**Small electric VTOL fixed-wing drone**

**Who needs it**
- Survey and patrol crews who map large sites from places with no runway. Multicopters cover too little ground per battery.

**What it must do**
- Take off and land vertically, and cruise on a wing at 20 m/s.
- Carry 1.5 kg of payload, camera included, for 60 minutes.
- Hold its place in a 10 m/s wind while hovering.
- Weigh 10.9 kg at take-off with the camera alone.
- Survive touchdown at 1 m/s on grass or concrete, also with one side's feet first.

**Size and handling**
- Span up to 2.8 m.
- Taken apart, no single item larger than 1.4 × 0.7 × 0.45 m, to fit an estate car.
- Rigged in the field within 15 minutes with one hand tool. Battery changed without tools.

**Environment**
- Light rain, dust and strong sun, 0 to 40 °C.

**Must fit**
- Our mapping camera: body 74 × 66 × 34 mm, lens 44 mm across and 16 mm long, 400 g, looking straight down.
- Our chargers: 44.4 V nominal packs.
- Our ground station: 902–928 MHz telemetry.
- Red port and green starboard position lights.

**Business**
- 60 aircraft a year, built to order.
- A middle-priced product: cost matters, but not ahead of dependable flight.
- The maker is a small aircraft workshop. It and its suppliers cover machining, sheet metal, casting, plastics moulding and forming, powder and filament printing, joinery, tube work and electronics assembly. Finished composite goods are bought; there is no lay-up room.

# The design

## What hover and cruise each demand

I size for 13.8 kg at take-off with full payload, my present estimate, which is 135 N. Hover needs 34 N from each of four rotors. Cruise needs only about 14 N of thrust in all, at a lift-to-drag ratio near 10. The two jobs differ by a factor of ten, and that decides the layout.

A tail-sitter needs no second set of motors. But it hovers with its wing upright: 0.58 m² in a 10 m/s wind catches about 43 N, a third of the weight. Tilting rotors avoid that, but add pivots and drives whose failure ends the flight. I take four fixed lift rotors and two fixed cruise propellers. The price is four idle motors in cruise.

## Placing six propellers

The lift rotors are 381 mm across. They stand 1,220 mm apart across the span and 1,000 mm fore and aft, on two booms. That leaves about 110 mm sideways between the rear blades and the fins.

One cruise propeller on the nose would sit ahead of the battery and the pitot tube. Two of 356 mm on the wing clear the fuselage by 94 mm and the booms by 66 mm. Their tips pass 52 mm above the ground, which is little in long grass, and less as the legs spring. The manual must still set a greatest grass height, and these propellers must stand still at touchdown.

The tailplane, 598 mm between fin centres, sits on the fuselage, so the booms can come off without disturbing the tail controls.

## A wing that comes apart at the booms

A half wing with its boom attached would be over 1.1 m by 1.06 m, too wide for the car. So each half is an inner panel, a boom and an outer panel, on carbon tubes ground to 21.9 and 11.8 mm.

In hover, full lift thrust loads these tubes hard. Two rotors give 130 N at 560 mm from the fuselage's wing frame: 73 N m. The rotors' centre lies at y = 92, between tubes at 72 and 165, so the main tube takes 78%. That gives 57,000 / 314 = 182 MPa, and about 200 MPa in the rear one. Whether they hold isn't shown: I still need the supplier's bending strength, and a sum for uneven front and rear thrust, which twists the joint.

The tubes alone locate a panel. A steel pin with play and one M4 screw keep it on at each of six joints. Power and signal connectors close as the panel slides home.

## Skins without a lay-up room

Wing skins must resist twist. Formed ASA, with a shear modulus near 0.8 GPa, would need about 3 mm to match 0.8 mm birch plywood laid at 45°, at several times the mass. So the wing gets plywood skins, laser-cut and bent hot, over plywood ribs. Plywood cannot turn round a nose radius of 3 to 5 mm, so the leading edges are sintered PA12.

The fuselage and boom shells are ASA, vacuum-formed to a 1.2 mm wall. It stands sunlight, and at 60 aircraft a year simple forming tools pay where injection moulds would not. The sections lean 1.5° to leave the tool. Small shaped pieces, lid frames and the tail are sintered PA12, which needs no tools. Frames are laser-cut plywood.

A boom shell is only a fairing. Inside, two 2 mm plywood cheeks and four 3 mm square carbon longerons form a girder. Its worst section is behind the wing, at y = 285, where the moment is 65 N × 307 mm = 20 N m. With the longerons only 22 mm apart there, each carries about 450 N, or 50 MPa.

## Motors and servos

- **Lift:** four direct-drive outrunners, 1.3 N m at peak for 65 N. Hover takes 34/65 of that, 0.68 N m, against 0.8 rated. Four at peak give 260 N, 1.9 times the weight. There are no gears; each shaft runs in two 6 × 15 × 5 ball bearings.
- **Cruise:** two outrunners rated at 0.55 N m. Each propeller gives 7 N at 20 m/s, about 200 W at the shaft, or 0.27 N m at 7,000 rpm.
- **Surfaces:** an aileron 205 mm long and at most 54 mm deep behind its hinge needs under 0.05 N m at 20 m/s, by estimate. Its servo is rated at 0.19 N m. Elevators and rudders are 38 mm deep behind theirs and use the same servo, 10 mm thick because the fins are at most 16 mm.

## Legs that spring and slide

With one side down first, each foot takes about 360 N. The rear foot stands 29 mm behind its bow, which raises that bow's share to about 380 N. The feet touch 142 mm from the centreline. Each leg bow is a tapered leaf of 4 mm 7075-T6. At the rear one's screw holes the moment is 380 × 124 mm = 47 N m on 63 mm of remaining width: 280 MPa, against a yield near 500. Acetal shoes slide outward and damp the bounce.

The bows are screwed through spacers to aluminium plates inside, so the thin belly skin is not clamped. Tabs on those plates sit in closed slots of plywood frames.

## Battery, camera and access

A 12-cell, 16 Ah pack gives 44.4 V. It weighs 4 kg and sets the balance, so it has one place, between a foam bumper and a drop-in gate. I estimate the centre of gravity at y = 77, 15 mm ahead of the rotors' centre.

The camera stands on four dampers above a screwed bay plate and looks through a 50 mm hole closed by a foam boot. Canopy and hatch snap on. Magnets would be simpler, but would disturb the compass.

## Wiring through the joints

With all controllers in the fuselage, nine motor leads would cross each wing root. With them beside the motors, one 10 AWG pair does. Six motors at peak draw about 208 A, so each root carries 104 A through a 120 A connector. The controllers sit on finned plates in the air stream. Servo leads run inside the tail cone, pitot hoses inside the tube's elbow. The telemetry antenna hangs under the belly.

## Building and servicing

1. Leg plates, frames and floor go into the belly shell, then the deck with its power board, then the top shell.
2. The carrier board goes in tilted through the hatch, and comes out the same way.
3. The tail is built separately and held by three screws.
4. Panels and booms are built, slid on and locked.
5. Propellers, camera, battery and lids come last.

Motor controllers hang out of their windows on slack leads for unplugging. Worn shoes come off once a pin is driven out.

## Check against the brief

- **Payload 1.5 kg:** met for thrust, at 1.9 times the weight. It must pass an 84 × 100 mm floor opening. Dampers under the full load: to be tested.
- **60 minutes:** to be tested. With 13.6 Ah usable, less 2.3 Ah for hover, a cruise current of 10 to 11 A leaves 62 to 68 minutes. That is only 2 to 8 minutes to spare, or 0.3 to 1.3 Ah, and the lift rotors' help, described below, will take some of them: at the hover's 68 A, that charge lasts 16 to 69 seconds. If the help needs more, the pack must hold more charge per kilogram, since the weight is already missed.
- **20 m/s:** to be tested. The lift coefficient is 0.95 at full load, and stall is near 17 m/s if the wing reaches 1.3. The margin is thin. That is 20/17 = 1.18 times the stall speed, where 1.3 is usual, so a turn or gust could drop it. The autopilot must therefore limit the bank to 25°, where the stall rises to about 18 m/s, and start the lift rotors at 19 m/s, which costs charge. Neither is set yet.
- **Hover in 10 m/s wind:** to be tested. The loss of one lift motor ends a controlled hover. The aircraft then falls, so people must be kept clear of the ground below and around every hover, and the manual must give the distance for each height and wind.
- **10.9 kg with camera:** missed. I estimate 12.7 kg; plywood and formed plastic weigh more than a laminate. Will the buyer accept this? If not, bought laminate alone won't do: the shells hold about 0.9 kg of ASA and the wing skins 0.6 kg of plywood, 1.5 kg in all, and 1.8 kg must go, so battery and frames must become lighter too.
- **Landing at 1 m/s:** to be tested. The rear bow sees 280 MPa at 360 N a foot, and about 340 MPa if the blow reaches 440 N, against a yield near 500. That leaves out the peak at the holes' edges. Fatigue there is to be worked out, and the bow made thicker if it falls short.
- **Span:** met, 2.48 m over the lamps against 2.8 m.
- **Car:** met. The largest item, fuselage with tail and legs, is 1,226 × 614 × 352 mm, against 1,400 × 700 × 450. A boom with its blades lengthwise is the longest, at 1,381 mm.
- **Rigging:** one hex key for six screws, met; 15 minutes, to be tested.
- **Battery change without tools:** met; canopy, gate, straps and plug open by hand.
- **Rain, dust, sun, 0 to 40 °C:** to be tested. There are seals and drains, but the motors are open. The flat bay plate stands up to 3 mm proud where the belly curves up.
- **Camera, 44.4 V, telemetry band, lights:** met. The lens ends 4 mm below the bay plate, and its guard is still to be drawn.
- **60 a year:** no process needs costly tooling, but the workshop's hours per aircraft are still to be worked out.
- **Cost:** not costed; suppliers' prices are needed first.

## Next

Besides the open checks above, three things hold up the release:

1. Work out how far people must stay from a hover, and put it in the manual. The distance depends on the time of the fall, the wind's drift, the push of the three rotors left and any glide.
2. Set the bank limit and the lift rotors' help in the autopilot, which has neither yet. Then fly them at full load, above empty ground, to see whether 19 m/s starts the help in time. If not, the wing needs more area.
3. Get the buyer's answer on weight.

The manual lacks the safe distance and the greatest grass height so far, and the model still has the heavier shells, wing skins, battery and frames.

design.py (build123d, millimetres) builds the pieces and their assembly, and ends with product, the parts list, where each made piece names the folder of its shop programs. Its other words: joins: how the copies of a body hold; cables: drawn only; order: each copy with the way it comes from, and how far; show: about six seconds of the product at work; yearly: how many are made in a year; spec: the ratings, loads, sizes and flows of such a product; tools: tool points with their payload; balances: it walks, flies, swims or balances. Part 1 of 5:

FILE: design.py
import math
from bisect import bisect
from functools import cache
from itertools import accumulate

from build123d import *


# The glued seams of fuselage, wing and booms are filled and sanded flush
WING_WALL, POD_WALL, BOOM_WALL, PRINT_WALL = 0.8, 1.2, 1.2, 1.0
BOND, SKIN_BOND, SEAM = 0.1, 0.18, 0.5  # glue line, glue line on a skin, gap at a seam
STRIP = (12, 0.5)  # joining strip behind the seams of fuselage and booms
DRAFT = 1.5
PLY, THIN_PLY, THICK_PLY = 3, 2, 4  # aircraft birch plywood
M3_CLEAR, M4_CLEAR = 3.4, 4.5

# Fuselage. Rows: y, half width, belly, top, fullness above and below (2 is an ellipse), widest line
PARTING, BELLY, RING_Y = 178, 116, 545
POD = [(*row, PARTING) for row in (
    (-368, 4, 174, 182, 2.2, 2.2), (-365, 17, 164, 191, 2.3, 2.4), (-356, 32, 153, 200, 2.4, 2.7), (-340, 46, 141, 209, 2.5, 3),
    (-315, 59, 130, 219, 2.6, 3.4), (-280, 68, 121, 230, 2.7, 3.9), (-230, 74, 117, 241, 2.8, 4.5), (-170, 75, BELLY, 249, 2.8, 5),
    (-70, 75, BELLY, 254, 3, 5), (20, 74, BELLY, 254, 3.3, 5), (80, 72, BELLY, 251, 3.7, 5), (140, 69, BELLY, 245, 3.7, 5),
    (250, 62, BELLY, 236, 3.4, 5), (330, 57, BELLY, 230, 3.1, 5), (450, 49, 130, 222, 2.9, 3.6), (RING_Y, 43, 145, 216, 2.8, 2.8))]
CONE = [(RING_Y + SEAM, *POD[-1][1:]), (665, 34, 161, 210, 2.8, 2.8, 185), (770, 24, 171, 205, 2.6, 2.6, 188), (825, 17, 176, 202, 2.4, 2.4, 189),
        (843, 12, 180, 199, 2.3, 2.3, 189), (851, 7, 184, 195, 2.2, 2.2, 189), (853, 3, 187, 191, 2.2, 2.2, 189)]
ROOT_WINDOW = (56, 57, 174, 212)  # under the root fairings: from x, from y, to y, from z
PITOT_AT, PITOT_X, PITOT_D, PITOT_REACH = (-268, 198), 81, 4, 46
STALK_D, STALK_BORE, STALK_BEND, STALK_REACH, STALK_NOSE = 9, 6.2, 8.5, 18.5, 3.5
STALK_ROOT, STALK_KEY, STALK_BOSS, STALK_PAD = 57, 2, 13, (30, 20)  # x of its end inside, the step there
PITOT_HEAD, PITOT_HUB, PITOT_BARB, HOSE_D, HOSE_PITCH = 2.5, (6, 6), (1.6, 4), 2.6, 2.9  # length of the head; hub and barbs, across and long
SWITCH_Y, SWITCH_D, SWITCH_DEPTH = 480, 8, 12  # arming button under the belly, reached from behind and clear of all blades
ANTENNA, ANTENNA_AHEAD, ANTENNA_HOLE = (9, 80), 32, 13  # quarter wave under the belly, ahead of its plate's middle; the hole takes a box spanner
ANTENNA_PLATE_Y, ANTENNA_PLATE, ANTENNA_BED = 426, (24, 92, 1.5), 0.35  # it reaches a quarter wave aft, on a bed of glue
SMA_D, SMA_PITCH, SMA_FLAT, SMA_THREAD, SMA_DEPTH, SMA_NUT, SMA_MATED = 6.35, 25.4 / 36, 5.9, 9, 10, (7.9, 1.8), 4.5  # SMA bulkhead socket, 1/4-36 with one flat
SHELL_PLAY = 0.5  # of what passes through a shell
DRAINS, DRAIN_D = (-60, 240), 3
CHIN = [(-351, 141), (-324, 163), (-257, 136), (-257, 100), (-351, 100)]  # corners of the chin cover in the side view
CHIN_CORNER, CHIN_LAP, CHIN_SCREWS = 9, 5, [(-321, 154), (-267, 132)]

# Lids: canopy, hatch and rear cover
OPENING = [(21, -355, 45), (53, -320, 95), (63, -275, 170), (63, -80, 500), (46, 70, 300), (40, 388, 600), (32, 536, 7)]  # corners in plan: x, y, radius
HATCH_JOINT, COVER_JOINT, FINGER_SLOT = 125, 388, (30, 20)
FINGER_DISH = (32, 27, 14)  # closed well under the slot, in which a fingertip gets under either lid
LAND, FLANGE, SEAL = 5, 4, (3, 1)  # of the coaming: under the lids, under the shell; its foam tape as squeezed
COAMING_DEPTH, COAMING_JOINTS = 2 * POD_WALL + SEAL[1], (16, 374)
FLANGE_EDGE = [(-360, 194), (-280, 194), (-240, 207), (-200, 214), (-100, 220), (-60, 226)]  # its lower edge in the side view, where the shell is steep
CANOPY_BOWS, HATCH_BOWS = (-340, -130, 102), (148, 378)
BOW_W, LID_PLAY, TONGUE = 8, 0.3, (16, 4, 2)
END_BOW, MIDDLE_BOW = (6, 2, 45), (9, 2.4, 55)  # depth, thickness of its hooks, angle of their backs; they hold about 17 and 30 N
HOOK_DROP, HOOK_FILLET, BARB, HOOK_LEAD, CATCH = 20, 1.5, 0.7, (3, 9), (14, 12)
DISH_Y, DISH = 490, (21, 54, 3)  # oval recess in the rear cover
TAIL_DISH_Y, TAIL_DISH = 678, (16, 46, 1.5)  # a shallower one on the tail cone
POST_D, POST_H, POST_GRIP = 6, 30, 4.5

# Frames and bays
DECK_Z, DECK_FROM, DECK_TO = PARTING + PLY / 2, -345, 518
LEG_Y, DOUBLER = (-145, 297), (68, 44)  # the legs' places; the plate between the two bulkheads of the rear one
BULKHEADS = {"nose": -248, "spar": 46, "bay": 180, "carrier": LEG_Y[1] - (DOUBLER[1] + THICK_PLY) / 2, "leg": LEG_Y[1] + (DOUBLER[1] + THICK_PLY) / 2, "rear": 440}
LEG_BULKHEADS, LEG_WINDOW, LIMBER = ("carrier", "leg"), (60, 22, 156), 3  # window: width, height, z; radius of the notch that lets water run to the drain
FLOOR_Z, FLOOR_FROM, FLOOR_TO = 126, -250, BULKHEADS["carrier"] - THICK_PLY / 2 - BOND
TAB, TAB_X = 12, 36
FRAME_X, FRAME_FROM, FRAME_TO = 49, 54, 178
FRAME_BULKHEADS, FRAME_TABS, FRAME_LAND = ("spar", "bay"), (140, 162), 10  # z of a wing frame's tabs in these two; from there to their windows
FRAME_WINDOW = (80, 24, 151)  # under the deck: length, height, z
BATTERY, BATTERY_Y, BATTERY_SLIDE, BATTERY_WELL = (100, 200, 97), -65, 68, 114
GRIP, BUMPER, GATE = (20, 190, 1.5), 36, (113, 78, 5)  # rubber under the battery, foam behind it, the stop ahead of it
BATTERY_Z, OUTLET_Y, OUTLET = FLOOR_Z + GRIP[2], -65, (34, 20, 11)
STRAP_Y, STRAP_W, STRAP_T = (-96, -34), 20, 1.5
MAIN_PLUG_Y, MAIN_PLUG, MAIN_NOSE, MAIN_POLES = -248, (36, 17, 32), 14, 9  # 8 mm contacts at 18; it pulls aft, into the free part of the well
CAMERA_Y, CAMERA, LENS_D, LENS_H = 112, (74, 66, 34), 44, 16
BAY, BAY_PLATE, BAY_PLATE_T, BAY_Z = (84, 100), (98, 124), 2, BELLY + 0.5
COLLAR_LAND, COLLAR_FLANGE, BOOT_D, BOOT_BORE = 3, 2.5, 62, 50
BAY_SCREW_X, BAY_SCREW_Y, NUT_BAR, M3_FLATS = 30, 56, (76, 11), 5.5
BAY_SCREWS = [(a * BAY_SCREW_X, CAMERA_Y + b * BAY_SCREW_Y) for a in (-1, 1) for b in (-1, 1)]
DAMPERS, DAMPER_H, DAMPER_NECK = [(x, y) for x in (-31, 31) for y in (-41, 41)], 8, 5
CAMERA_SCREWS = [(x, y) for x in (-30, 30) for y in (-22, 22)]
HEXAGON_STANDOFF_M = 3  # thread, major diameter
HEXAGON_STANDOFF_L = 8  # length
HEXAGON_STANDOFF_AF = 5.5  # width across flats
HEXAGON_STANDOFF_DEPTH = 4.0  # thread depth from each end; half of L where it runs right through
BOARD_T, POWER_T, SPACER_H = 1.6, 2, HEXAGON_STANDOFF_L
POWER_BOARD, POWER_Y = (76, 76), 122
CARRIER_BOARD, CARRIER_Y = (76, 100), 252
BOARD_EDGE = 4.5  # from a board's edges to its screws
BOARD_Z = DECK_Z + SPACER_H
TERMINAL, TERMINAL_X, TERMINAL_Y, BATTERY_TERMINAL_Y = (11.5, 7), 26, 23, 27  # M5 screw terminals: plus ahead, minus behind; battery in the middle, wings outside
TERMINAL_PINS, PIN_PITCH, PIN_D, PIN_GRIP = 5, 2.54, 1.5, 0.08  # the corners of the square pins bite into the holes' plating
TERMINALS = {"battery plus": (0, -BATTERY_TERMINAL_Y, -90), "battery minus": (0, BATTERY_TERMINAL_Y, -105),  # x, y, the way its lug points
             "port plus": (TERMINAL_X, -TERMINAL_Y, 0), "port minus": (TERMINAL_X, TERMINAL_Y, -15),
             "starboard plus": (-TERMINAL_X, -TERMINAL_Y, 180), "starboard minus": (-TERMINAL_X, TERMINAL_Y, 195)}
LUG_W, LUG_T, LUG_REACH, LUG_BARREL = 10, 1.7, 16, (6.5, 7)
POWER_SOCKETS = {"servo regulator": (-31, 3), "avionics regulator": (-31, 11), "sense": (27, 13.5)}
AUTOPILOT, AUTOPILOT_Y, AUTOPILOT_SCREWS = (47, 47, 23), -20, 39
HEADER_X, HEADERS, HEADER_H, SOCKET_H = 31, {"wing": -28, "elevator": -9, "rudder": 2.5}, 7, 4.3  # JST XH and GH sockets
LEAD_SLOT_X, XT30, XT30_NOSE, XT30_PITCH, XT30_HOLE = 46, (10.2, 5.2, 9), 6, 5, 1.8  # the servo supply's connector: width, thickness and length of each half
FEED_HOLE, COAX_HOLE, DECK_HOLE_D = (-18, 170), (-20, 372), 12
SOCKETS = {"sense": (-28, 14), "camera": (-29, 24), "switch": (-29, 34), "receiver": (-19, 44), "radio": (-4, 44), "satellite": (14, 44),
           "airspeed": (29, 35), "avionics": (30, 24), "regulator": (21, 14)}
SATELLITE_Y, RADIO_Y, RECEIVER_Y, REGULATOR_Y = 425, 338, 471, 229
AIRSPEED_AT, AVIONICS_AT = (36, -292), (14, 182)
TAIL_PLUG_AT, TAIL_PLUG, TAIL_NOSE = (30, 480), (10, 7, 12), 6  # one on each side, under the rear cover; a plug passes the tail's bore
TAIL_SCREWS, KEEL_SCREW = [(-20, 203), (20, 203)], (0, 153)  # two are reached under the rear cover, the third from behind along a groove in the keel
TAIL_BORE, TAIL_BORE_Z, TAIL_FLANGE, TAIL_BOSS, KEEL_GROOVE = 16, 188, 3, 4.2, 6.4

# Wing; a place in its section is (y, z) from the leading edge
WING_Z, INCIDENCE = 221, 2.5
CHORD, THICKNESS, TRAILING_EDGE = 250, 35, 2
CAMBER = 0.236  # of the thickness
NOSE, NOSE_LAP, NOSE_WALL = 0.035, 7, 0.9  # nose strip: share of the chord, lap under the skins, wall there
RIB_TAIL, TRAILING_STRIP = 18, 12
ROOT_X, BOOM_X, BOOM_W = 103, 610, 38
TIP_X, TIP_CHORD, TIP_SWEEP, TIP_THICKNESS, TIP_JOINT = 1234, 196, 22, 23, 1215
PANEL = BOOM_X - BOOM_W / 2 - ROOT_X - 2 * SEAM
OUTER_X = BOOM_X + BOOM_W / 2 + SEAM
NACELLE_X = ROOT_X + SEAM + PANEL / 2
FILLET = [(ROOT_X, 0, 0), (93, 0, 0), (84, 2, 2), (76, 7, 6), (68, 14, 14), (58, 18, 27), (36, 20, 33)]  # x, reach ahead, reach behind
TIP = [(TIP_JOINT + SEAM, 0, 1), (1223, 0.1, 1), (1229, 0.7, 0.96), (1232.5, 1.8, 0.88), (TIP_X, 3, 0.8)]  # x, set back, share of the thickness
LAMP = [(0, 2), (4, 4.5), (12, 6.5), (26, 7.2), (42, 6.5), (60, 4.2), (76, 1.2)]  # lens: along the chord, radius
LAMP_AT, LAMP_LED = (TIP_SWEEP + 5, 2.5), 26
MAIN, MAIN_D, REAR, REAR_D = (72, 7.4), 22, (165, 6.4), 12  # joiner tubes
TUBE_WALL, TUBE_LEAD, GROUND = 1, 0.5, {MAIN_D: 21.9, REAR_D: 11.8}  # the joiners are bought ground to these sizes; the rear one floats a little
JOINERS = [(MAIN, GROUND[MAIN_D]), (REAR, GROUND[REAR_D])]
CENTRE_JOINERS, OUTER_SLEEVES, INNER_REACH = (600, 400), (172, 87), (170, 110)  # main and rear
LOCK, LOCK_D, LOCK_FLAT, LOCK_REACH, LOCK_SCREW, LOCK_SEAT = (32, 3.5), 8, 3, 17.5, 12, 9  # the flat lies so far above the pin's axis
LOCK_HEAD, LOCK_LEAD, BARREL_FLATS, BARREL_TOP = (11, 1.5), 1, 13, 11
LOCK_BORE, LOCK_EYE, LOCK_M = 10, 5.5, 4  # the pin floats 1 each way in the bore, and the M4 screw 0.75 in the pin's eye
SPRING_WASHERS = {4: (7.6, 0.9), 5: (9.2, 1.2)}  # DIN 127 B, pressed flat: outside and thickness
PLUG_AT, PLUG, PLUG_NOSE, PLUG_POLES = (120, 7.5), (42, 15, 12), 8, 14
PLUG_FLOAT, PLUG_INSERT, PLUG_PIN = 0.6, (35, 8), (5, 6.5)  # the housings stand clear by this, and the contacts float as far in them
INNER_RIBS = (50, 115, 180)  # each side of the nacelle
OUTER_RIBS = [OUTER_X + PLY / 2, OUTER_X + OUTER_SLEEVES[1] - PLY / 2, OUTER_X + OUTER_SLEEVES[0] - PLY / 2, 905, 1007.5, 1115]
SPAR_Y, SPAR_FROM, SPAR_TO, CAP = 89, OUTER_X + PLY + BOND, 1206, (8, 0.8)
AILERON_FROM, AILERON_HINGE, AILERON_NOSE, AILERON_SERVO_X = 1010, (176, 3.8), (7.8, 6.1), 1075
AILERON_NOTCH, AILERON_WEB_Y, AILERON_RIG, AILERON_POSE = 171, 164.5, 2.5, -8

# Nacelles. Rows: y, half width, underside, top
CRUISE_Z, FIREWALL_Y = 230, -27
NACELLE = [(FIREWALL_Y, 31.5, 198.5, 261.5), (-15, 33, 197, 263), (5, 33, 199, 262), (30, 30, 207, 259), (55, 25, 216, 254), (80, 18, 223, 249), (100, 11, 228, 244), (115, 5, 231, 238)]
NACELLE_WALL, FIREWALL_D, FIREWALL_DEPTH, FIREWALL_T, FIREWALL_RIM = 1.2, 60, 9, 2.5, 4.5
FIREWALL_SCREWS, FIREWALL_SCREW_R, FIREWALL_VENT, FIREWALL_PORT, FIREWALL_EDGE = (30, 150, 270), 31.6, 10, 14, 0.4  # the motor's plug passes each of the four ports
CRUISE_PLUG, CRUISE_NOSE, CRUISE_PLUG_Y, CRUISE_SLOT, CRUISE_SLOT_Y = (13, 7, 10), 6, 22, (15, 16), 44  # on the wing under the nacelle; slot for its leads

# Booms. Rows: y, underside, top
FRONT_ROTOR, ROTOR_PITCH, BOOM_OVERHANG, BOOM_CORNER, BOOM_TOP, BOOM_END = -408, 1000, 10, 6, 258, 235
REAR_ROTOR = FRONT_ROTOR + ROTOR_PITCH
BOOM = [(FRONT_ROTOR - BOOM_OVERHANG, BOOM_END, BOOM_TOP), (-375, BOOM_END, BOOM_TOP), (-320, 233, BOOM_TOP), (-250, 226, 257), (-180, 217.5, 255),
        (-110, 209, 253), (-50, 202, 251), (10, 198, 250), (90, 197, 250), (220, 195, 240), (300, 195, 230), (360, 203, 235), (420, 214.5, 244),
        (480, 226, 253), (555, BOOM_END, BOOM_TOP), (REAR_ROTOR + BOOM_OVERHANG, BOOM_END, BOOM_TOP)]
BOOM_ROOM = BOOM_W - 2 * (BOOM_WALL + SKIN_BOND + THIN_PLY + BOND)  # between the cheeks
CHEEK_EDGE, LONGERON = 5.4, 3  # from the boom's top and underside to a cheek's edges; square of carbon along each
BOOM_NOTCH, LEAD_NOTCH, NOTCH_REACH = 25, 13, 8  # width of the openings in top and underside, and their height across the wall
BOOM_DRAIN = (9.5, 260)
SEAT_W, SEAT_L, SEAT_BORE, SEAT_Z = 24, 28, 16, BOOM_TOP + 1
SEAT_STEP, SEAT_H = SEAT_Z - BOOM_TOP + CHEEK_EDGE + LONGERON + BOND, SEAT_Z - BOOM_END - CHEEK_EDGE - LONGERON - BOND
SEAT_TONGUE, SEAT_FILLET = (34.8, 19), 3  # pass between the longerons into the cheeks
BOOM_DRIVERS = (-265, 455)  # y of the motor controllers, under the rotors' wash
DRIVER, SPREADER, SPREADER_SCREW = (22, 62, 8), (24, 84, 1.5), 37.5
FINS, FIN_PITCH, FIN_T, FIN_H = 16, 4, 1, 7  # of a heat spreader
DRIVER_PLUG, DRIVER_NOSE, DRIVER_PLUG_Y = (20, 10, 8), 5, 5.5
CLEAT_L, CLEAT_H, CLEAT_FLANGE = 14, 10.5, 3.5

# Motors and propellers. Blade rows: radius, chord, thickness
LIFT_MOTOR_D, CRUISE_MOTOR_D, MOTOR_H, MOTOR_BASE_D, MOTOR_PCD, MOTOR_LEAD_R = 54, 58, 29, 44, 25, 18
MOTOR_SCREWS = [(MOTOR_PCD / 2 * math.cos(math.radians(a)), MOTOR_PCD / 2 * math.sin(math.radians(a))) for a in (45, 135, 225, 315)]
MOTOR_BEARINGS = (1, 15)  # 696, 6 x 15 x 5
LIFT_BLADE = [(8, 17, 4.5), (24, 25, 4), (45, 35, 3.4), (70, 39, 3), (100, 36, 2.5), (135, 29, 2), (168, 22, 1.5), (185, 17, 1.2), (190.5, 11, 1)]
CRUISE_BLADE = [(8, 15, 7), (24, 16, 5.5), (42, 20, 4.2), (65, 26, 3.5), (90, 28, 3), (120, 23, 2.4), (155, 15, 1.7), (173, 10, 1.2), (177.8, 6, 1)]
LIFT_PITCH, CRUISE_PITCH, LIFT_HUB, CRUISE_HUB = 178, 203, (22, 6), (20, 10)  # 7 and 8 inches of pitch
PROP_PLATE_D, PROP_PLATE_T, PROP_SCREWS = 19, 1.5, 12
LIFT_POSE, CRUISE_POSE = (25, 64, -47, 73), (128, 58)  # port front, port rear, starboard front, starboard rear; port, starboard

# Tail. Rows: place along the span, leading edge, trailing edge, thickness
TAIL_Z, TAIL_EDGE, FIN_X, FIN_LEAN = 190, 1.6, 299, 8
TAILPLANE = [(8, 660, 820, 17), (FIN_X, 691, 820, 14)]
TAIL_BLEND = [(8, 16, 7), (28, 10, 4.5), (38, 3.5, 1.8), (46, 0.8, 0.4), (54, 0, 0)]  # at the tail cone: x, reach ahead, added thickness
FIN = [(100, 765, 828, 9), (TAIL_Z - 10, 676, 834, 16), (TAIL_Z + 10, 676, 837, 16), (352, 787, 858, 12)]
FLAP_CHORD, FLAP_NOSE, FLAP_GAP, HINGE_D = 38, 4.7, 0.7, 2  # hinge lines
ELEVATOR_X, ELEVATOR_SPAN, ELEVATOR_ROD = 158, 252, 266
RUDDER_AT, RUDDER_UP, RUDDER_DOWN, RUDDER_ROD = (806, 254), 88, 48, 155
TAIL_SPARS, TAIL_SPAR_L, TAIL_LEADS_Y = ((706, 6), (764, 8)), 604, 738  # y and diameter

# Servo station: X along the hinge toward the servo's case, Y aft, Z out of the surface
SERVO, SERVO_AXIS, SERVO_TOP = (32, 30, 10), 7, 7.5  # a 10 mm wing servo, since the fins are too thin for a 13 mm one
LINK_L, SERVO_Z, ARM, LINK_W, LINK_BALL, HORN_T = 40, 1.3, 20, 5, 4.8, 2
COVER, COVER_AT, COVER_Z = (60, 41, 1.2), (17, -LINK_L - 10.5), SERVO_Z + SERVO[2] / 2
COVER_SCREWS = [(x, COVER_AT[1]) for x in (-9.8, 43.6)]
SERVO_PLUG, SERVO_PLUG_X, PLUG_TROUGH = (28, 4, 9), 31, (48, 6)  # a mated pair lies in a trough ahead of the servo
BLISTER_W, BLISTER_H = 14.4, 21
HORN_X, HORN_TANG = (LINK_W + HORN_T) / 2, (7, 22, 1.5)

LEG_Z, LEG_T, LEG_W, LEG_BEND_R, LEG_CORNER, SKID_T = BELLY - 1, 4, 30, 20, 4, 4
LEG_TAPER = [(24, 72), (40, 56), (94, LEG_W)]  # x and width; it is widest at the screws, so that their holes don't weaken it
LEG_FLAT, LEG_SLOPE, LEG_SHOULDER, LEG_FLANGE, SKID_SLOPE = 62, 24, 40, 39, 66
LEG_BOLTS, LEG_SCREWS = (19, 31), [(x, y) for x in (-18, 18) for y in (-14, 14)]
DOUBLER_T, DOUBLER_TAB, DOUBLER_TAB_X, PACKER, CLINCH_HOLE = 3, 20, 22, (50, 42, 2.5), 5.4
LEG_SPACER, LEG_SPACERS = (8, 4.3), (5, 15)  # outside and bore; length at the front and at the rear
BEAM_Z, DOUBLER_Z = (LEG_Z + length for length in LEG_SPACERS)
BEAM_X, BEAM_R, BEAM_TOP, BEAM_TAPER = 57.5, 15, 166, [(22, 76), (42, 50)]  # a U round the battery: inside, bend, top; x and width
BEAM_TAB, BEAM_TABS = 8, (144, 160)  # height and z of the tabs on each edge of its uprights
LEG_FRAME_X, LEG_FRAMES = BATTERY[0] / 2 + 1, [LEG_Y[0] + way * (BEAM_TAPER[1][1] + THICK_PLY) / 2 for way in (-1, 1)]
SKID_FEET, SKID_FOOT, SKID_ARCH, SKID_BAR, SKID_SPUR = (-151, 326), 28, 46, 15, (34, 24)
SHOE_D, SHOE_L, SHOE_EDGE = 10, 20, 1.5
SHOE_RISE, SHOE_PLAY, SHOE_PIN, SHOE_PIN_AT = 1.5, 0.2, (2, 8), 3.2  # its axis and its pin lie so far above the skid's edge

# Frames of reference
WING = Location((0, 0, WING_Z), (-INCIDENCE, 0, 0))
INNER = WING * Pos(NACELLE_X, 0, 0)
CRUISE = Plane((0, FIREWALL_Y, CRUISE_Z), (1, 0, 0), (0, -1, 0)).location
AILERON = Plane((AILERON_SERVO_X, *AILERON_HINGE), (-1, 0, 0), (0, 0, -1)).location * Rot(-AILERON_RIG, 0, 0)
ELEVATOR = Plane((ELEVATOR_X + HORN_X, TAILPLANE[0][2] - FLAP_CHORD, TAIL_Z), (-1, 0, 0), (0, 0, -1)).location
RUDDER = Pos(0, *RUDDER_AT) * Rot(-FIN_LEAN, 0, 0) * Plane((0, 0, 0), (0, 0, -1), (1, 0, 0)).location
KNEE = Vector(LEG_FLAT, 0, LEG_Z) + Vector(LEG_SHOULDER, 0, 0).rotate(Axis.Y, LEG_SLOPE)
DOWN_LEG = Vector(1, 0, 0).rotate(Axis.Y, SKID_SLOPE)
SKID_H = SHOE_RISE + (KNEE.Z + SKID_T / 2 * DOWN_LEG.X - SHOE_D / 2) / -DOWN_LEG.Z
SKID = Plane(KNEE + DOWN_LEG * SKID_H, (0, 1, 0), Vector(0, 0, 1).rotate(Axis.Y, SKID_SLOPE)).location * Pos(0, 0, SKID_T / 2)
LOW = (Align.CENTER, Align.CENTER, Align.MIN)
HIGH = (Align.CENTER, Align.CENTER, Align.MAX)
SYMMETRIC = dict(camber=0, edge=TAIL_EDGE)
ROOT_ROW = (0, CHORD, THICKNESS)


# ---------------------------------------------------------------- lines of the airframe

def even(rows, count):
    """Rows at even steps, on curves that pass through the given ones and never overshoot them."""
    steps = [math.hypot(b[0] - a[0], max(abs(v - u) for u, v in zip(a[1:4], b[1:4]))) for a, b in zip(rows, rows[1:])]
    rates = [[(v - u) / h for u, v in zip(a, b)] for a, b, h in zip(rows, rows[1:], steps)]
    slopes = [rates[0], *([2 * p * q / (p + q) if p * q > 0 else 0 for p, q in zip(a, b)] for a, b in zip(rates, rates[1:])), rates[-1]]
    out = []
    for i in range(count):
        s, k = i * sum(steps) / (count - 1), 0
        while k < len(steps) - 1 and s > steps[k]:
            s, k = s - steps[k], k + 1
        t, h = s / steps[k], steps[k]
        out.append([(1 + 2 * t) * (1 - t) ** 2 * a + t * (1 - t) ** 2 * h * p + t * t * (3 - 2 * t) * b + t * t * (t - 1) * h * q
                    for a, b, p, q in zip(rows[k], rows[k + 1], slopes[k], slopes[k + 1])])
    return out


def sunk(rows, wall):
    """The rows of the room inside a wall."""
    out = []
    for k, (y, half, z0, z1, above, below, mid) in enumerate(rows):
        a, b = rows[max(k - 1, 0)], rows[min(k + 1, len(rows) - 1)]
        leans = [math.atan2(way * (b[i] - a[i]), b[0] - a[0]) for i, way in ((1, 1), (2, -1), (3, 1))]
        back = math.sin(sum(leans) / 3)
        side, low, high = (wall * (1 - back * math.sin(t)) / math.cos(t) for t in leans)
        fuller = [-1 / math.log2((size * 0.5 ** (1 / power) - inset / math.sqrt(2)) / (size - inset))  # keeps the wall even round the shoulders
                  for power, size, inset in ((above, half + z1 - mid, side + high), (below, half + mid - z0, side + low))]
        out.append((y + wall * back, half - side, z0 + low, z1 - high, *fuller, mid))
    return out


def between(rows, at):
    """The row whose first number is at."""
    k = min(max(bisect([r[0] for r in rows], at), 1), len(rows) - 1)
    t = (at - rows[k - 1][0]) / (rows[k][0] - rows[k - 1][0])
    return [a + (b - a) * t for a, b in zip(rows[k - 1], rows[k])]


def oval(row, side=0):
    """A fuselage section; both halves lean in from the widest line by the draft. side 1 or -1 gives one half."""
    y, half, z0, z1, above, below, mid = row
    edges, turns = [], [k * math.pi / 400 for k in range(401)]
    for high, power in ((z1 - mid, above), (z0 - mid, below)):
        lean = math.tan(math.radians(DRAFT)) * abs(high)
        rise = [math.sin(t) ** (2 / power) if 0 < k < 400 else 0 for k, t in enumerate(turns)]
        fine = [Vector((half - lean * r) * math.copysign(abs(math.cos(t)) ** (2 / power), math.cos(t)), y, mid + high * r) for t, r in zip(turns, rise)]
        run = [0, *accumulate((b - a).length for a, b in zip(fine, fine[1:]))]
        spots = [(bisect(run, s := run[-1] * k / 16) - 1, s) for k in range(1, 16)]
        points = [fine[0], *(fine[i] + (fine[i + 1] - fine[i]) * ((s - run[i]) / (run[i + 1] - run[i])) for i, s in spots), fine[-1]]
        ways = [Vector(-lean, 0, way * high).normalized() * (run[-1] / 16) for way in (1, -1)]
        edges.append(Edge.make_spline(points, ways, parameters=list(range(17)), scale=False))
    return Wire([edges[side < 0], Edge.make_line((-half, y, mid), (half, y, mid))] if side else edges)


def hull(rows, side=0):
    return Solid.make_loft([oval(row, side) for row in rows])


@cache
def pod_rows(wall, count):
    return sunk(even(POD, count), wall)


@cache
def pod(wall=0.0, side=0):
    """The fuselage, or the room inside a wall; the room runs out past the ring."""
    rows = list(pod_rows(wall, 64))
    rows[-1] = between(rows, RING_Y + (wall > 0))
    return hull(rows, side)


def pod_patch(start, end, count, depth=-SKIN_BOND):
    """The top half of the fuselage and a glue line on it, between two stations."""
    return hull([room_row(start + (end - start) * k / count, depth) for k in range(count + 1)], 1)


def room_row(y, depth=POD_WALL + SKIN_BOND):
    """The section that frames may fill at y, or the one at another depth under the skin."""
    return between(pod_rows(depth, 400), y)


def half_width(row, z):
    y, half, z0, z1, above, below, mid = row
    high, power = (z1 - mid, above) if z > mid else (z0 - mid, below)
    rise = min((z - mid) / high, 1)
    return (half - math.tan(math.radians(DRAFT)) * abs(z - mid)) * (1 - rise ** power) ** (1 / power)


def height(row, x):
    """The top of a section at x."""
    low, high = row[6], row[3]
    while high - low > 0.005:
        z = (low + high) / 2
        low, high = (z, high) if half_width(row, z) > x else (low, z)
    return low


def on_flank(y, z):
    """A frame on the fuselage's port side whose Z points out."""
    a, b, c = (Vector(half_width(room_row(u, 0), v), u, v) for u, v in ((y, z), (y + 0.1, z), (y, z + 0.1)))
    return Plane(a, b - a, (b - a).cross(c - a)).location


def on_keel(y, size):
    """A frame under the belly whose Z points out."""
    a, b = (room_row(y + way * size / 2, 0)[2] for way in (-1, 1))
    return Location((0, y, (a + b) / 2 - BOND), (180 + math.degrees(math.atan2(b - a, size)), 0, 0))


@cache
def cone(wall=0.0):
    return hull(sunk(even(CONE, 34), wall))


def ordinate(u, thick, side, camber=CAMBER, edge=TRAILING_EDGE):
    """Height of a four-digit aerofoil's upper (1) or lower (-1) face at the share u of its chord."""
    half = 5 * thick * (0.2969 * math.sqrt(u) - 0.126 * u - 0.3516 * u ** 2 + 0.2843 * u ** 3 - 0.1036 * u ** 4) + edge * u / 2
    return side * half + camber * thick * (1 - ((u - 0.4) / (0.4 if u < 0.4 else 0.6)) ** 2)


def contour(nose, tail, thick, side, inset=0.0, stop=None, **form):
    """One face of an aerofoil as a curve in XY, from the nose to the tail or to stop, set in by inset."""
    chord, points = tail - nose, [Vector(nose + inset, 0)]
    last = math.sqrt(((stop or tail) - nose) / chord)
    for k in range(1, 15):
        u = (last * k / 14) ** 2
        z = ordinate(u, thick, side, **form)
        lean = math.atan2(z - ordinate(u - 1e-5, thick, side, **form), chord * 1e-5)
        shift = Vector(math.sin(lean), -math.cos(lean)) if k < 14 else Vector(0, -1 / math.cos(lean))
        points.append(Vector(nose + chord * u, z) + shift * side * inset)
    ways = [Vector(0, points[1].Y), (points[-1] * 3 - points[-2] * 4 + points[-3]) / 2]
    return Edge.make_spline(points, ways, parameters=list(range(15)), scale=False)


def foil(nose, tail, thick, inset=0.0, stop=None, **form):
    upper, lower = (contour(nose, tail, thick, side, inset, stop, **form) for side in (1, -1))
    return Face(Wire([upper, Edge.make_line(upper @ 1, lower @ 1), lower]))


def lofted(faces, ruled=False):
    return Solid.make_loft([face.outer_wire() for face in faces], ruled)


def wing_row(x):
    """Leading edge, trailing edge and thickness of the outer panel at x."""
    return between([(OUTER_X, *ROOT_ROW), (TIP_X, TIP_SWEEP, TIP_SWEEP + TIP_CHORD, TIP_THICKNESS)], x)[1:]


def wing_z(row, y, side, inset=0.0):
    nose, tail, thick = row
    return ordinate((y - nose) / (tail - nose), thick, side) - side * inset


def wing_point(row, u, side, inset=0.0):
    """A point under a face of the aerofoil, at the share u of its chord."""
    nose, tail, thick = row
    z = ordinate(u, thick, side)
    lean = math.atan2(z - ordinate(u - 1e-5, thick, side), (tail - nose) * 1e-5)
    return Vector(nose + (tail - nose) * u, z) + Vector(math.sin(lean), -math.cos(lean)) * side * inset


def nose_joint(row):
    """y where the skins start."""
    return row[0] + NOSE * (row[1] - row[0])


@cache
def boom_rows(count):
    return even(BOOM, count)


def boom_section(y, z0, z1, wall):
    half, drop = BOOM_W / 2 - wall, math.tan(math.radians(DRAFT))
    with BuildLine() as line:
        FilletPolyline((0, z1 - wall), (half, z1 - wall - half * drop), (half, z0 + wall + half * drop), (0, z0 + wall), radius=BOOM_CORNER - wall)
        Line((0, z0 + wall), (0, z1 - wall))
    return Plane.XZ.offset(-y) * Face(line.wire())


@cache
def boom_half(wall=0.0):
    sections = [boom_section(*row, wall) for row in boom_rows(48)]
    with BuildPart() as half:
        add(lofted(sections))
        for section, row, way in ((sections[0], BOOM[0], -1), (sections[-1], BOOM[-1], 1)):
            revolve(section, Axis((0, row[0], 0), (0, 0, way)), 90)
    return half.part


def boom_driver(y):
    """Frame of a heat spreader in the boom's underside: Z points into the boom."""
    (_, a, _), (_, b, _) = (between(boom_rows(300), y + way * SPREADER_SCREW) for way in (-1, 1))
    return Location((0, y, (a + b) / 2), (math.degrees(math.atan2(b - a, 2 * SPREADER_SCREW)), 0, 0)) * Pos(0, 0, BOOM_WALL + 0.9)


def wing_driver():
    """The same under the nacelle, in the inner panel's frame."""
    a, b = (wing_z(ROOT_ROW, PLUG_AT[0] + way * BOOM_ROOM / 2, -1, WING_WALL + SKIN_BOND) for way in (-1, 1))
    return Location((0, PLUG_AT[0], (a + b) / 2), (math.degrees(math.atan2(b - a, BOOM_ROOM)), 0, 0)) * Rot(0, 0, 90)


def cruise_mouth():
    """Frame of the cruise socket, which lies on the upper skin, in the inner panel's frame: Z points ahead, out of its mouth."""
    a, b = (Vector(0, y, wing_z(ROOT_ROW, y, 1)) for y in (CRUISE_PLUG_Y - 0.5, CRUISE_PLUG_Y + 0.5))
    return Plane((a + b) / 2, (1, 0, 0), a - b).location * Pos(0, CRUISE_PLUG[1] / 2 + BOND / 2, CRUISE_PLUG[2] / 2)


def spot(place, x=0.0, y=0.0, z=0.0):
    """A point of a frame, in the frame that holds it."""
    return (place * Pos(x, y, z)).position


def in_side_view(at):
    """A place in the wing's section as (y, z) of the aircraft."""
    return tuple(spot(WING, 0, *at))[1:]


def other_hand(part):
    with BuildPart() as twin:
        add(part.mirror(Plane.YZ))
    return twin.part


def plate(sketch, thickness):
    with BuildPart() as cut:
        extrude(sketch, amount=thickness / 2, both=True, dir=(0, 0, 1))
    return cut.part


def flatted(d, flat):
    """A circle with a flat on top, so far from its middle."""
    with BuildSketch() as round_:
        Circle(d / 2)
        split(bisect_by=Plane.XZ.offset(-flat))
    return round_.sketch


def tapered(rows, reach):
    """The plan of a leaf that reaches so far each way along x. Rows: x, width."""
    edge = [(x, width / 2) for x, width in [(reach, rows[-1][1]), *rows[::-1]]]
    edge += [(-x, y) for x, y in edge[::-1]]
    with BuildSketch() as plan:
        Polygon(*edge, *[(-x, -y) for x, y in edge], align=None)
    return plan.sketch


# ---------------------------------------------------------------- fuselage

@cache
def hatch_outline(inset=0.0):
    with BuildSketch() as outline:
        Polygon(*[(x, y) for x, y, _ in OPENING], *[(-x, y) for x, y, _ in OPENING[::-1]], align=None)
        for x, y, radius in OPENING:
            fillet([v for v in outline.vertices() if abs(abs(v.X) - x) + abs(v.Y - y) < 0.01], radius)
        if inset:
            offset(amount=-inset)
    return outline.sketch


def opening_half(y):
    """Half the width between the coaming's lands."""
    return max(v.X for v in hatch_outline(LAND).wire().intersect(Axis((0, y, 0), (1, 0, 0))))


def lid_outline(start, end):
    """A lid between two joints, in plan."""
    with BuildSketch() as outline:
        add(hatch_outline(SEAM))
        with Locations((0, (start + end) / 2)):
            Rectangle(200, end - start - SEAM, mode=Mode.INTERSECT)
    return outline.sketch


def finger_slot():
    with BuildSketch() as slot:
        with Locations((0, HATCH_JOINT)):
            RectangleRounded(*FINGER_SLOT, 6)
    return slot.sketch


def chin_outline(inset=0.0):
    """The chin cover's opening in the side view."""
    with BuildSketch() as outline:
        Polygon(*CHIN[::-1], align=None)
        fillet(outline.vertices(), CHIN_CORNER)
        if inset:
            offset(amount=-inset)
    return Plane.YZ * outline.sketch


@cache
def pod_shell(side):
    with BuildPart() as shell:
        add(pod(0, side))
        add(pod(POD_WALL), mode=Mode.SUBTRACT)
        split(bisect_by=Plane.XY.offset(PARTING + side * SKIN_BOND / 2), keep=Keep.TOP if side > 0 else Keep.BOTTOM)
    return shell.part


def root_windows():
    from_x, from_y, to_y, from_z = ROOT_WINDOW
    with BuildSketch(Plane.XY.offset(from_z)) as windows:
        with Locations(*[(way * (from_x + 20), (from_y + to_y) / 2) for way in (1, -1)]):
            RectangleRounded(40, to_y - from_y, 6)
    return windows.sketch


def bay_outline(inset=0.0):
    with BuildSketch() as outline:
        with Locations((0, CAMERA_Y)):
            RectangleRounded(*(side + 2 * (SEAM - inset) for side in BAY_PLATE), 8 + SEAM - inset)
    return outline.sketch


def make_top_shell():
    with BuildPart() as shell:
        add(pod_shell(1))
        extrude(hatch_outline(), amount=300, dir=(0, 0, 1), mode=Mode.SUBTRACT)
        extrude(root_windows(), amount=60, dir=(0, 0, 1), mode=Mode.SUBTRACT)
        with Locations(Plane.YZ * Pos(*PITOT_AT)):
            Cylinder((STALK_D + SHELL_PLAY) / 2, 100, align=LOW, mode=Mode.SUBTRACT)
    return shell.part


def make_belly_shell():
    with BuildPart() as shell:
        add(pod_shell(-1))
        with BuildSketch():
            add(bay_outline())
            with Locations(*[(x, leg + y) for leg in LEG_Y for x, y in LEG_SCREWS]):
                Circle((LEG_SPACER[0] + SHELL_PLAY) / 2)
            with Locations(*[(0, y) for y in DRAINS]):
                Circle(DRAIN_D / 2)
        extrude(amount=PARTING, mode=Mode.SUBTRACT)
        extrude(chin_outline(), amount=100, both=True, mode=Mode.SUBTRACT)
        with Locations(SWITCH_AT):
            Cylinder((SWITCH_D + SHELL_PLAY) / 2, SWITCH_DEPTH, mode=Mode.SUBTRACT)
        with Locations(ANTENNA_AT):
            Cylinder(ANTENNA_HOLE / 2, SMA_DEPTH, mode=Mode.SUBTRACT)
    return shell.part


def make_chin_cover():
    with BuildPart() as cover:
        add(pod_shell(-1))
        extrude(chin_outline(SEAM), amount=100, both=True, mode=Mode.INTERSECT)
        with Locations(*CHIN_SEATS):
            Cylinder(1.2, 6, mode=Mode.SUBTRACT)
            Cylinder(2.4, 2, align=LOW, mode=Mode.SUBTRACT)
    return cover.part


def make_chin_frame():
    # Laps under the belly and the chin cover
    with BuildPart() as frame:
        extrude(chin_outline(-CHIN_LAP) - chin_outline(CHIN_LAP), amount=100, both=True)
        add(pod(2 * POD_WALL + SKIN_BOND), mode=Mode.SUBTRACT)
        with Locations(*CHIN_SEATS):
            Cylinder(4.5, 7, align=HIGH)
            Cylinder(0.85, 7, align=HIGH, mode=Mode.SUBTRACT)
        add(pod(POD_WALL + SKIN_BOND), mode=Mode.INTERSECT)
    return frame.part


def lid(start, end):
    with BuildPart() as cover:
        add(pod_shell(1))
        extrude(lid_outline(start, end) - finger_slot(), amount=300, dir=(0, 0, 1), mode=Mode.INTERSECT)
    return cover.part


def make_canopy():
    return lid(POD[0][0], HATCH_JOINT)


def make_hatch():
    return lid(HATCH_JOINT, COVER_JOINT)


def dish(rows, middle, size, wall=0.0):
    """The body that leaves an oval recess in the top of a hull, or the wall round it."""
    width, length, deep = size
    radius = (width ** 2 / 4 + deep ** 2) / (2 * deep)
    ahead, behind = (Vector(0, y, between(rows, y)[3]) for y in (middle - length / 2, middle + length / 2))
    axis = Axis((ahead + behind) / 2 + (0, 0, radius - deep), behind - ahead)
    with BuildPart() as solid:
        with BuildSketch(Plane(axis.position, (1, 0, 0), Vector(1, 0, 0).cross(axis.direction))):
            Ellipse(radius + wall, radius * length / width + wall)
            split(bisect_by=Plane.YZ)
        revolve(axis=axis)
    return solid.part


def make_rear_cover():
    with BuildPart() as boss:
        add(dish(pod_rows(0, 400), DISH_Y, DISH, POD_WALL))
        with Locations((0, DISH_Y, DECK_Z + POST_H)):
            Cylinder(POST_D / 2 + 1.5, 10, align=LOW)
        add(pod_patch(DISH_Y - 40, DISH_Y + 40, 4, POD_WALL / 2), mode=Mode.INTERSECT)
    with BuildPart() as cover:
        add(lid(COVER_JOINT, RING_Y))
        add(boss.part)
        add(dish(pod_rows(0, 400), DISH_Y, DISH), mode=Mode.SUBTRACT)
        with Locations((0, DISH_Y, DECK_Z + POST_H + POST_GRIP)):
            Cylinder(M3_CLEAR / 2, 20, mode=Mode.SUBTRACT)
            Cylinder(3.1, 10, align=LOW, mode=Mode.SUBTRACT)
    return cover.part


def lands(outside, inside):
    """In plan: a band round the opening between two insets, and bridges under both joints, the first round the finger dish."""
    with BuildSketch() as band:
        for y in (HATCH_JOINT, COVER_JOINT):
            with Locations((0, y)):
                Rectangle(2 * opening_half(y) + LAND, 2 * inside)
        with Locations((0, HATCH_JOINT)):
            RectangleRounded(FINGER_DISH[0] + 2 * inside, FINGER_DISH[1] + 2 * inside, 6 + inside)
        add(hatch_outline(outside) - hatch_outline(inside))
        with Locations((0, DECK_TO + 2.5)):
            Rectangle(200, 100, align=(Align.CENTER, Align.MIN), mode=Mode.SUBTRACT)
    return Plane.XY.offset(PARTING + STRIP[0] / 2 + 1) * band.sketch


def finger_well(wall):
    with BuildPart() as well:
        with Locations((0, HATCH_JOINT, room_row(HATCH_JOINT)[3] - FINGER_DISH[2] - wall)):
            Box(FINGER_DISH[0] + 2 * wall, FINGER_DISH[1] + 2 * wall, 30, align=LOW)
        fillet(well.edges().filter_by(Axis.Z), 6 + wall)
    return well.part


def hook_place(y):
    """x of the face that a lid's hook slides down, and z of the edge that it catches under."""
    x = min(opening_half(y + way * CATCH[1] / 2) for way in (-1, 1)) - BOND
    return x, height(room_row(y), x) - HOOK_DROP


@cache
def lid_rebate():
    """The room that the lids and their seal take."""
    with BuildPart() as rebate:
        extrude(hatch_outline(), amount=300, dir=(0, 0, 1))
        add(pod(POD_WALL + SEAL[1]), mode=Mode.SUBTRACT)
    return rebate.part


@cache
def coaming():
    # Bonded under the rim of the opening; the lids lie on its lands and hook under its catches
    with BuildPart() as frame:
        extrude(lands(-FLANGE, LAND), amount=100, dir=(0, 0, 1))
        add(pod(COAMING_DEPTH), mode=Mode.SUBTRACT)
        with BuildSketch(Plane.YZ):
            Polygon((FLANGE_EDGE[0][0], PARTING), (FLANGE_EDGE[-1][0], PARTING), *FLANGE_EDGE[::-1], align=None)
        extrude(amount=100, both=True, mode=Mode.SUBTRACT)
        add(finger_well(POD_WALL))
        for y in (*CANOPY_BOWS[1:], HATCH_BOWS[0]):
            x, z = hook_place(y)
            with Locations(*[(way * (x + CATCH[0] / 2), y, z) for way in (1, -1)]):
                Box(*CATCH, 30, align=LOW)
        add(pod(POD_WALL + SKIN_BOND), mode=Mode.INTERSECT)
        add(lid_rebate(), mode=Mode.SUBTRACT)
        add(finger_well(0), mode=Mode.SUBTRACT)
        with Locations(*[(way * (FRAME_X - PLY / 2 - BOND + 10), (FRAME_FROM + FRAME_TO) / 2, DECK_Z) for way in (1, -1)]):
            Box(20, FRAME_TO - FRAME_FROM + 2 * SEAM, 100, align=LOW, mode=Mode.SUBTRACT)
    return frame.part


def coaming_length(start, end):
    with BuildPart() as length:
        add(coaming())
        with Locations((0, (start + end) / 2, DECK_Z)):
            Box(200, end - start - BOND, 100, align=LOW, mode=Mode.INTERSECT)
    return length.part


def stalk_end(play):
    """The inner end of the pitot collar: its upper half is cut back, and that step keeps the tube level."""
    with BuildPart() as end:
        with Locations(STALK):
            Cylinder(STALK_D / 2 + play, PITOT_X - STALK_BEND - STALK_ROOT, align=LOW)
            with Locations((0, play)):
                Box(2 * STALK_D, STALK_D, STALK_KEY, align=(Align.CENTER, Align.MIN, Align.MIN), mode=Mode.SUBTRACT)
    return end.part

def make_front_coaming():
    # A pad that is bonded inside the shell carries the pitot collar's socket
    with BuildPart() as socket_:
        with BuildSketch(Plane(STALK)):
            RectangleRounded(*STALK_PAD, 4)
        extrude(amount=STALK_REACH)
        add(pod(COAMING_DEPTH + PRINT_WALL), mode=Mode.SUBTRACT)
        with Locations(STALK * Pos(0, 0, -STALK_KEY)):
            Cylinder(STALK_BOSS / 2, STALK_REACH, align=LOW)
        add(pod(POD_WALL + SKIN_BOND), mode=Mode.INTERSECT)
        add(lid_rebate(), mode=Mode.SUBTRACT)
    with BuildPart() as front:
        add(coaming_length(POD[0][0], COAMING_JOINTS[0]))
        with BuildSketch(Plane(STALK)):
            RectangleRounded(*(side - 2 * PRINT_WALL for side in STALK_PAD), 3)
        extrude(amount=STALK_REACH, mode=Mode.SUBTRACT)
        add(socket_.part)
        add(stalk_end(BOND), mode=Mode.SUBTRACT)
        with Locations(STALK):
            Cylinder(STALK_BORE / 2, 4 * STALK_KEY, mode=Mode.SUBTRACT)
    return front.part


def make_middle_coaming():
    return coaming_length(*COAMING_JOINTS)


def make_rear_coaming():
    return coaming_length(COAMING_JOINTS[1], RING_Y)


def make_lid_seal():
    with BuildPart() as seal:
        extrude(lands((LAND - SEAL[0]) / 2, (LAND + SEAL[0]) / 2), amount=100, dir=(0, 0, 1))
        add(pod(POD_WALL + SEAL[1]), mode=Mode.SUBTRACT)
        add(pod(POD_WALL), mode=Mode.INTERSECT)
        add(finger_well(0), mode=Mode.SUBTRACT)
    return seal.part


def lid_bow(y, depth, hook=0.0, angle=0.0):
    # Stiffens a lid. Its hooks lead the lid in over 3 mm and snap under the coaming's catches; a finger pulls them out over their sloping backs
    ends, (catch, z) = [room_row(y + way * BOW_W / 2) for way in (-1, 1)], hook_place(y)
    half = catch - LID_PLAY
    with BuildPart() as bow:
        add(hull(ends, 1))
        with BuildSketch(Plane.XZ.offset(-y)) as side:
            crown = [(half * k / 3, min(height(row, abs(half * k / 3)) for row in ends) - depth) for k in range(-3, 4)]
            with BuildLine():
                Spline(crown)
                Polyline(crown[0], (-half, 300), (half, 300), crown[-1])
            make_face()
            if hook:
                back, tip, rise = z - BOND, half - HOOK_LEAD[0], 1 / math.tan(math.radians(angle))
                Polygon((half - hook, 300), (half - hook, back - 2), (tip - 1, back - HOOK_LEAD[1]), (tip, back - HOOK_LEAD[1]), (catch + BARB, back - BARB * rise - 0.6),
                        (catch + BARB, back - BARB * rise), (half, back + LID_PLAY * rise), (half, 300), align=None)
                mirror(about=Plane.YZ)
                fillet([v for v in side.vertices() if abs(abs(v.X) - half + hook) < 0.01 and back < v.Y < z + HOOK_DROP], HOOK_FILLET)
        extrude(amount=BOW_W, both=True, mode=Mode.INTERSECT)
    return bow.part


def tongued_bow(y, edge):
    # At a lid's far end: its tongue slides under the coaming
    way, (width, reach, thick) = math.copysign(1, edge - y), TONGUE
    stop = edge - way * (LAND + 3 * LID_PLAY)
    tip = stop + way * reach
    under = {at: height(room_row(at, COAMING_DEPTH + LID_PLAY / 2), width / 2) for at in (y, stop, tip)}
    with BuildPart() as bow:
        add(lid_bow(y, END_BOW[0]))
        with BuildSketch(Plane.YZ):
            Polygon((tip, under[tip] - LID_PLAY), (stop, under[stop]), (stop, under[stop] + 1.5), (y, under[y] + 1), (y, under[stop] - thick), (tip, under[tip] - thick), align=None)
        extrude(amount=width / 2, both=True)
    return bow.part


def make_canopy_front_bow():
    return tongued_bow(CANOPY_BOWS[0], OPENING[0][1])


def make_canopy_middle_bow():
    return lid_bow(CANOPY_BOWS[1], *MIDDLE_BOW)


def make_canopy_rear_bow():
    return lid_bow(CANOPY_BOWS[2], *END_BOW)


def make_hatch_front_bow():
    return lid_bow(HATCH_BOWS[0], *END_BOW)


def make_hatch_rear_bow():
    return tongued_bow(HATCH_BOWS[1], COVER_JOINT)


def level_outline(start, end, z, inset=0.0):
    """What fits inside the fuselage at height z."""
    ys = [start + (end - start) * (k / 24) ** 1.5 for k in range(25)]
    edge = [(half_width(room_row(y, POD_WALL + SKIN_BOND + inset), z), y) for y in ys]
    with BuildSketch() as outline:
        with BuildLine():
            for way in (1, -1):
                Spline([(way * x, y) for x, y in edge])
            for x, y in (edge[0], edge[-1]):
                Line((-x, y), (x, y))
        make_face()
    return outline.sketch


def deck_outline(inset=STRIP[1] + BOND):
    return level_outline(DECK_FROM, DECK_TO, PARTING + STRIP[0] / 2, inset)


def make_seam_strip():
    # Bonded in the belly's rim first, it stands half its width proud and guides the top shell
    with BuildSketch() as strip:
        add(deck_outline(0))
        add(deck_outline(STRIP[1]), mode=Mode.SUBTRACT)
        split(bisect_by=Plane.YZ)
    return plate(strip.sketch, STRIP[0])


def board_screws(size, y=0.0):
    return [(a * (size[0] / 2 - BOARD_EDGE), y + b * (size[1] / 2 - BOARD_EDGE)) for a in (-1, 1) for b in (-1, 1)]


def make_deck():
    # Lies in the seam between the joining strips
    bay_from, bay_to = BULKHEADS["nose"] + PLY, BULKHEADS["spar"] - 2 * PLY
    with BuildSketch() as deck:
        add(deck_outline())
        with Locations((0, (bay_from + bay_to) / 2 + 0.5)):
            RectangleRounded(BATTERY_WELL, bay_to - bay_from - 1, 4, mode=Mode.SUBTRACT)
        with Locations((0, POWER_Y)):
            RectangleRounded(50, 56, 8, mode=Mode.SUBTRACT)
        with Locations((0, CARRIER_Y)):
            RectangleRounded(52, 76, 8, mode=Mode.SUBTRACT)
        with Locations(*[(way * LEAD_SLOT_X, CARRIER_Y) for way in (1, -1)]):
            SlotOverall(26, 10, rotation=90, mode=Mode.SUBTRACT)
        with Locations(FEED_HOLE, COAX_HOLE):
            Circle(DECK_HOLE_D / 2, mode=Mode.SUBTRACT)
        for name, y in list(BULKHEADS.items())[1:]:
            with Locations((-TAB_X, y), (TAB_X, y)):
                Rectangle(TAB + 2 * BOND, (THICK_PLY if name in LEG_BULKHEADS else PLY) + 2 * BOND, mode=Mode.SUBTRACT)
        with Locations(*[(way * FRAME_X, (FRAME_FROM + FRAME_TO) / 2) for way in (1, -1)]):
            Rectangle(PLY + 2 * BOND, FRAME_TO - FRAME_FROM + 2 * BOND, mode=Mode.SUBTRACT)
        with Locations(*BOARD_POSTS, (0, DISH_Y)):
            Circle(M3_CLEAR / 2, mode=Mode.SUBTRACT)
    return plate(deck.sketch, PLY)


def make_floor():
    # Battery tray and frame of the payload bay
    with BuildSketch() as floor:
        add(level_outline(FLOOR_FROM, FLOOR_TO, FLOOR_Z - PLY))
        with Locations((0, CAMERA_Y)):
            RectangleRounded(*BAY, 6, mode=Mode.SUBTRACT)
        with Locations(*[(0, y) for y in (-210, BATTERY_Y, -5)]):
            RectangleRounded(54, 46, 12, mode=Mode.SUBTRACT)
        with Locations(*[(way * (BATTERY[0] / 2 + 10 - BOND), y) for way in (1, -1) for y in STRAP_Y]):
            Rectangle(20, STRAP_W + 2, mode=Mode.SUBTRACT)
        with Locations(*[(way * (LEG_FRAME_X + 10 - BOND), y) for way in (1, -1) for y in LEG_FRAMES]):
            Rectangle(20, THICK_PLY + 2 * BOND, mode=Mode.SUBTRACT)
        with Locations(*[(way * (BEAM_X - BEAM_R + 20), LEG_Y[0]) for way in (1, -1)]):
            Rectangle(40, BEAM_TAPER[1][1] + 2 * SEAM, mode=Mode.SUBTRACT)  # the leg beam's uprights rise here
        with Locations(*[(x, LEG_Y[0] + y) for x, y in LEG_SCREWS]):
            Circle(4.5, mode=Mode.SUBTRACT)  # room for the clinch nuts
        with Locations(*BAY_SCREWS):
            Circle(M3_CLEAR / 2, mode=Mode.SUBTRACT)
    return plate(floor.sketch, PLY)


def frame_outline(y, bottom, thickness=PLY, glue=SKIN_BOND):
    """The belly's section from a height up to the deck, clear of the joining strips."""
    row = min((room_row(y + way * thickness / 2, POD_WALL + glue) for way in (-1, 1)), key=lambda r: r[1] - r[2])
    with BuildSketch() as frame:
        add(Plane.XZ.offset(-row[0]).to_local_coords(Face(oval(row, -1))))
        with Locations((0, DECK_Z - PLY)):
            Rectangle(200, DECK_Z - PLY - bottom, align=(Align.CENTER, Align.MAX), mode=Mode.INTERSECT)
        with Locations(*[(way * row[1], PARTING) for way in (1, -1)]):
            Rectangle(6 * STRIP[1], STRIP[0] + 2 * BOND, mode=Mode.SUBTRACT)
    return frame.sketch


def bulkhead(name, post=0):
    # Stands between floor and deck; post: the width of an upright in its window
    y, top = BULKHEADS[name], DECK_Z - PLY
    bottom = FLOOR_Z if y < FLOOR_TO else room_row(y)[2] - 1
    width = 2 * (FRAME_X - FRAME_LAND) if name in FRAME_BULKHEADS else 2 * round(room_row(y)[1]) - 36
    with BuildSketch() as frame:
        add(frame_outline(y, bottom))
        with Locations((0, (top + bottom) / 2 + 1)):
            RectangleRounded(width, top - bottom - 20, 10, mode=Mode.SUBTRACT)
            if post:
                Rectangle(post, top - bottom - 10)
        if name in FRAME_BULKHEADS:
            with Locations(*[(way * FRAME_X, z) for way in (1, -1) for z in FRAME_TABS]):
                Rectangle(PLY + 2 * BOND, TAB + 2 * BOND, mode=Mode.SUBTRACT)
        if name == "rear":
            with Locations((0, bottom + 1)):
                RectangleRounded(ANTENNA_PLATE[0] + 2, 2 * LIMBER, 1, mode=Mode.SUBTRACT)  # over the antenna's plate
        if name != "nose":
            with Locations((-TAB_X, top), (TAB_X, top)):
                Rectangle(TAB, 2 * PLY - 2 * BOND)
    return plate(frame.sketch, PLY)


def leg_bulkhead(name):
    # One on each side of the rear leg's doubler, whose tabs lie in its closed slots; it takes their push and pull into the belly and the deck
    y, (width, high, z) = BULKHEADS[name], LEG_WINDOW
    with BuildSketch() as frame:
        add(frame_outline(y, BELLY, THICK_PLY))
        with Locations((0, z)):
            RectangleRounded(width, high, 10, mode=Mode.SUBTRACT)
        with Locations(*[(way * DOUBLER_TAB_X, DOUBLER_Z + DOUBLER_T / 2) for way in (1, -1)]):
            Rectangle(DOUBLER_TAB + 2 * BOND, DOUBLER_T + 2 * BOND, mode=Mode.SUBTRACT)
        with Locations((0, BELLY + POD_WALL)):
            Circle(LIMBER, mode=Mode.SUBTRACT)
        with Locations((-TAB_X, DECK_Z - PLY), (TAB_X, DECK_Z - PLY)):
            Rectangle(TAB, 2 * PLY - 2 * BOND)
    return plate(frame.sketch, THICK_PLY)


def make_leg_frame():
    # Beside the battery: the leg beam's tabs lie in its closed slots, and it takes their push and pull into the belly's side and the deck
    with BuildSketch() as frame:
        add(frame_outline(LEG_FRAMES[0], FLOOR_Z - PLY, THICK_PLY, 2 * BOND))
        split(bisect_by=Plane.YZ.offset(LEG_FRAME_X))
        with Locations(*[(BEAM_X + DOUBLER_T / 2, z) for z in BEAM_TABS]):
            Rectangle(DOUBLER_T + 2 * BOND, BEAM_TAB + 2 * BOND, mode=Mode.SUBTRACT)
    return plate(frame.sketch, THICK_PLY)


def make_battery_gate():
    # Drops between the battery and the front leg frames, and the bumper presses the battery on it; under the canopy it cannot rise clear
    width, high, thick = GATE
    with BuildSketch() as gate:
        RectangleRounded(width, high, BEAM_R - PLY, align=(Align.CENTER, Align.MIN))  # the corners clear the leg beam's bends
        with Locations((0, high - 18)):
            SlotOverall(60, 20, mode=Mode.SUBTRACT)  # for two fingers
    return plate(gate.sketch, thick)


def make_nose_bulkhead():
    return bulkhead("nose")


def make_spar_bulkhead():
    return bulkhead("spar", post=BUMPER)


def make_bay_bulkhead():
    return bulkhead("bay")


def make_carrier_bulkhead():
    return leg_bulkhead("carrier")


def make_leg_bulkhead():
    return leg_bulkhead("leg")


def make_rear_bulkhead():
    return bulkhead("rear")


def make_wing_frame():
    # Hangs the fuselage from both joiners: it passes through the deck to the floor, and its tabs lie in closed slots of two bulkheads
    (front, rear), (long, high, level) = (BULKHEADS[name] for name in FRAME_BULKHEADS), FRAME_WINDOW
    top = [(y, height(room_row(y), FRAME_X + PLY / 2)) for y in (FRAME_FROM + (FRAME_TO - FRAME_FROM) * k / 5 for k in range(6))]
    with BuildSketch() as frame:
        with BuildLine():
            Spline(top)
            Polyline(top[0], (FRAME_FROM, FLOOR_Z), (FRAME_TO, FLOOR_Z), top[-1])
        make_face()
        with Locations(((front + rear) / 2, FLOOR_Z)):
            Rectangle(rear - front - PLY - 2 * BOND, DECK_Z - PLY - FLOOR_Z, align=(Align.CENTER, Align.MIN))
        with Locations(*[((front + rear) / 2, z) for z in FRAME_TABS]):
            Rectangle(rear - front + PLY - 2 * BOND, TAB)
        with Locations(((front + rear) / 2, level)):
            RectangleRounded(long, high, 10, mode=Mode.SUBTRACT)
        for at, d in JOINERS:
            with Locations(in_side_view(at)):
                Circle(d / 2 + BOND, mode=Mode.SUBTRACT)
        with Locations((PLUG_AT[0], 211)):
            RectangleRounded(58, 42, 8, mode=Mode.SUBTRACT)
    return plate(frame.sketch, PLY)


def lock_holes(x):
    """The seat of a lock barrel, open below, in the wing's frame; the hexagon turns its bore toward the pin."""
    with BuildPart() as holes:
        with BuildSketch(Plane.XY.offset(LOCK[1] + BARREL_TOP)):
            with Locations((x, LOCK[0])):
                RegularPolygon(BARREL_FLATS / 2 + BOND, 6, major_radius=False, rotation=30)
        extrude(amount=-40)
    return holes.part
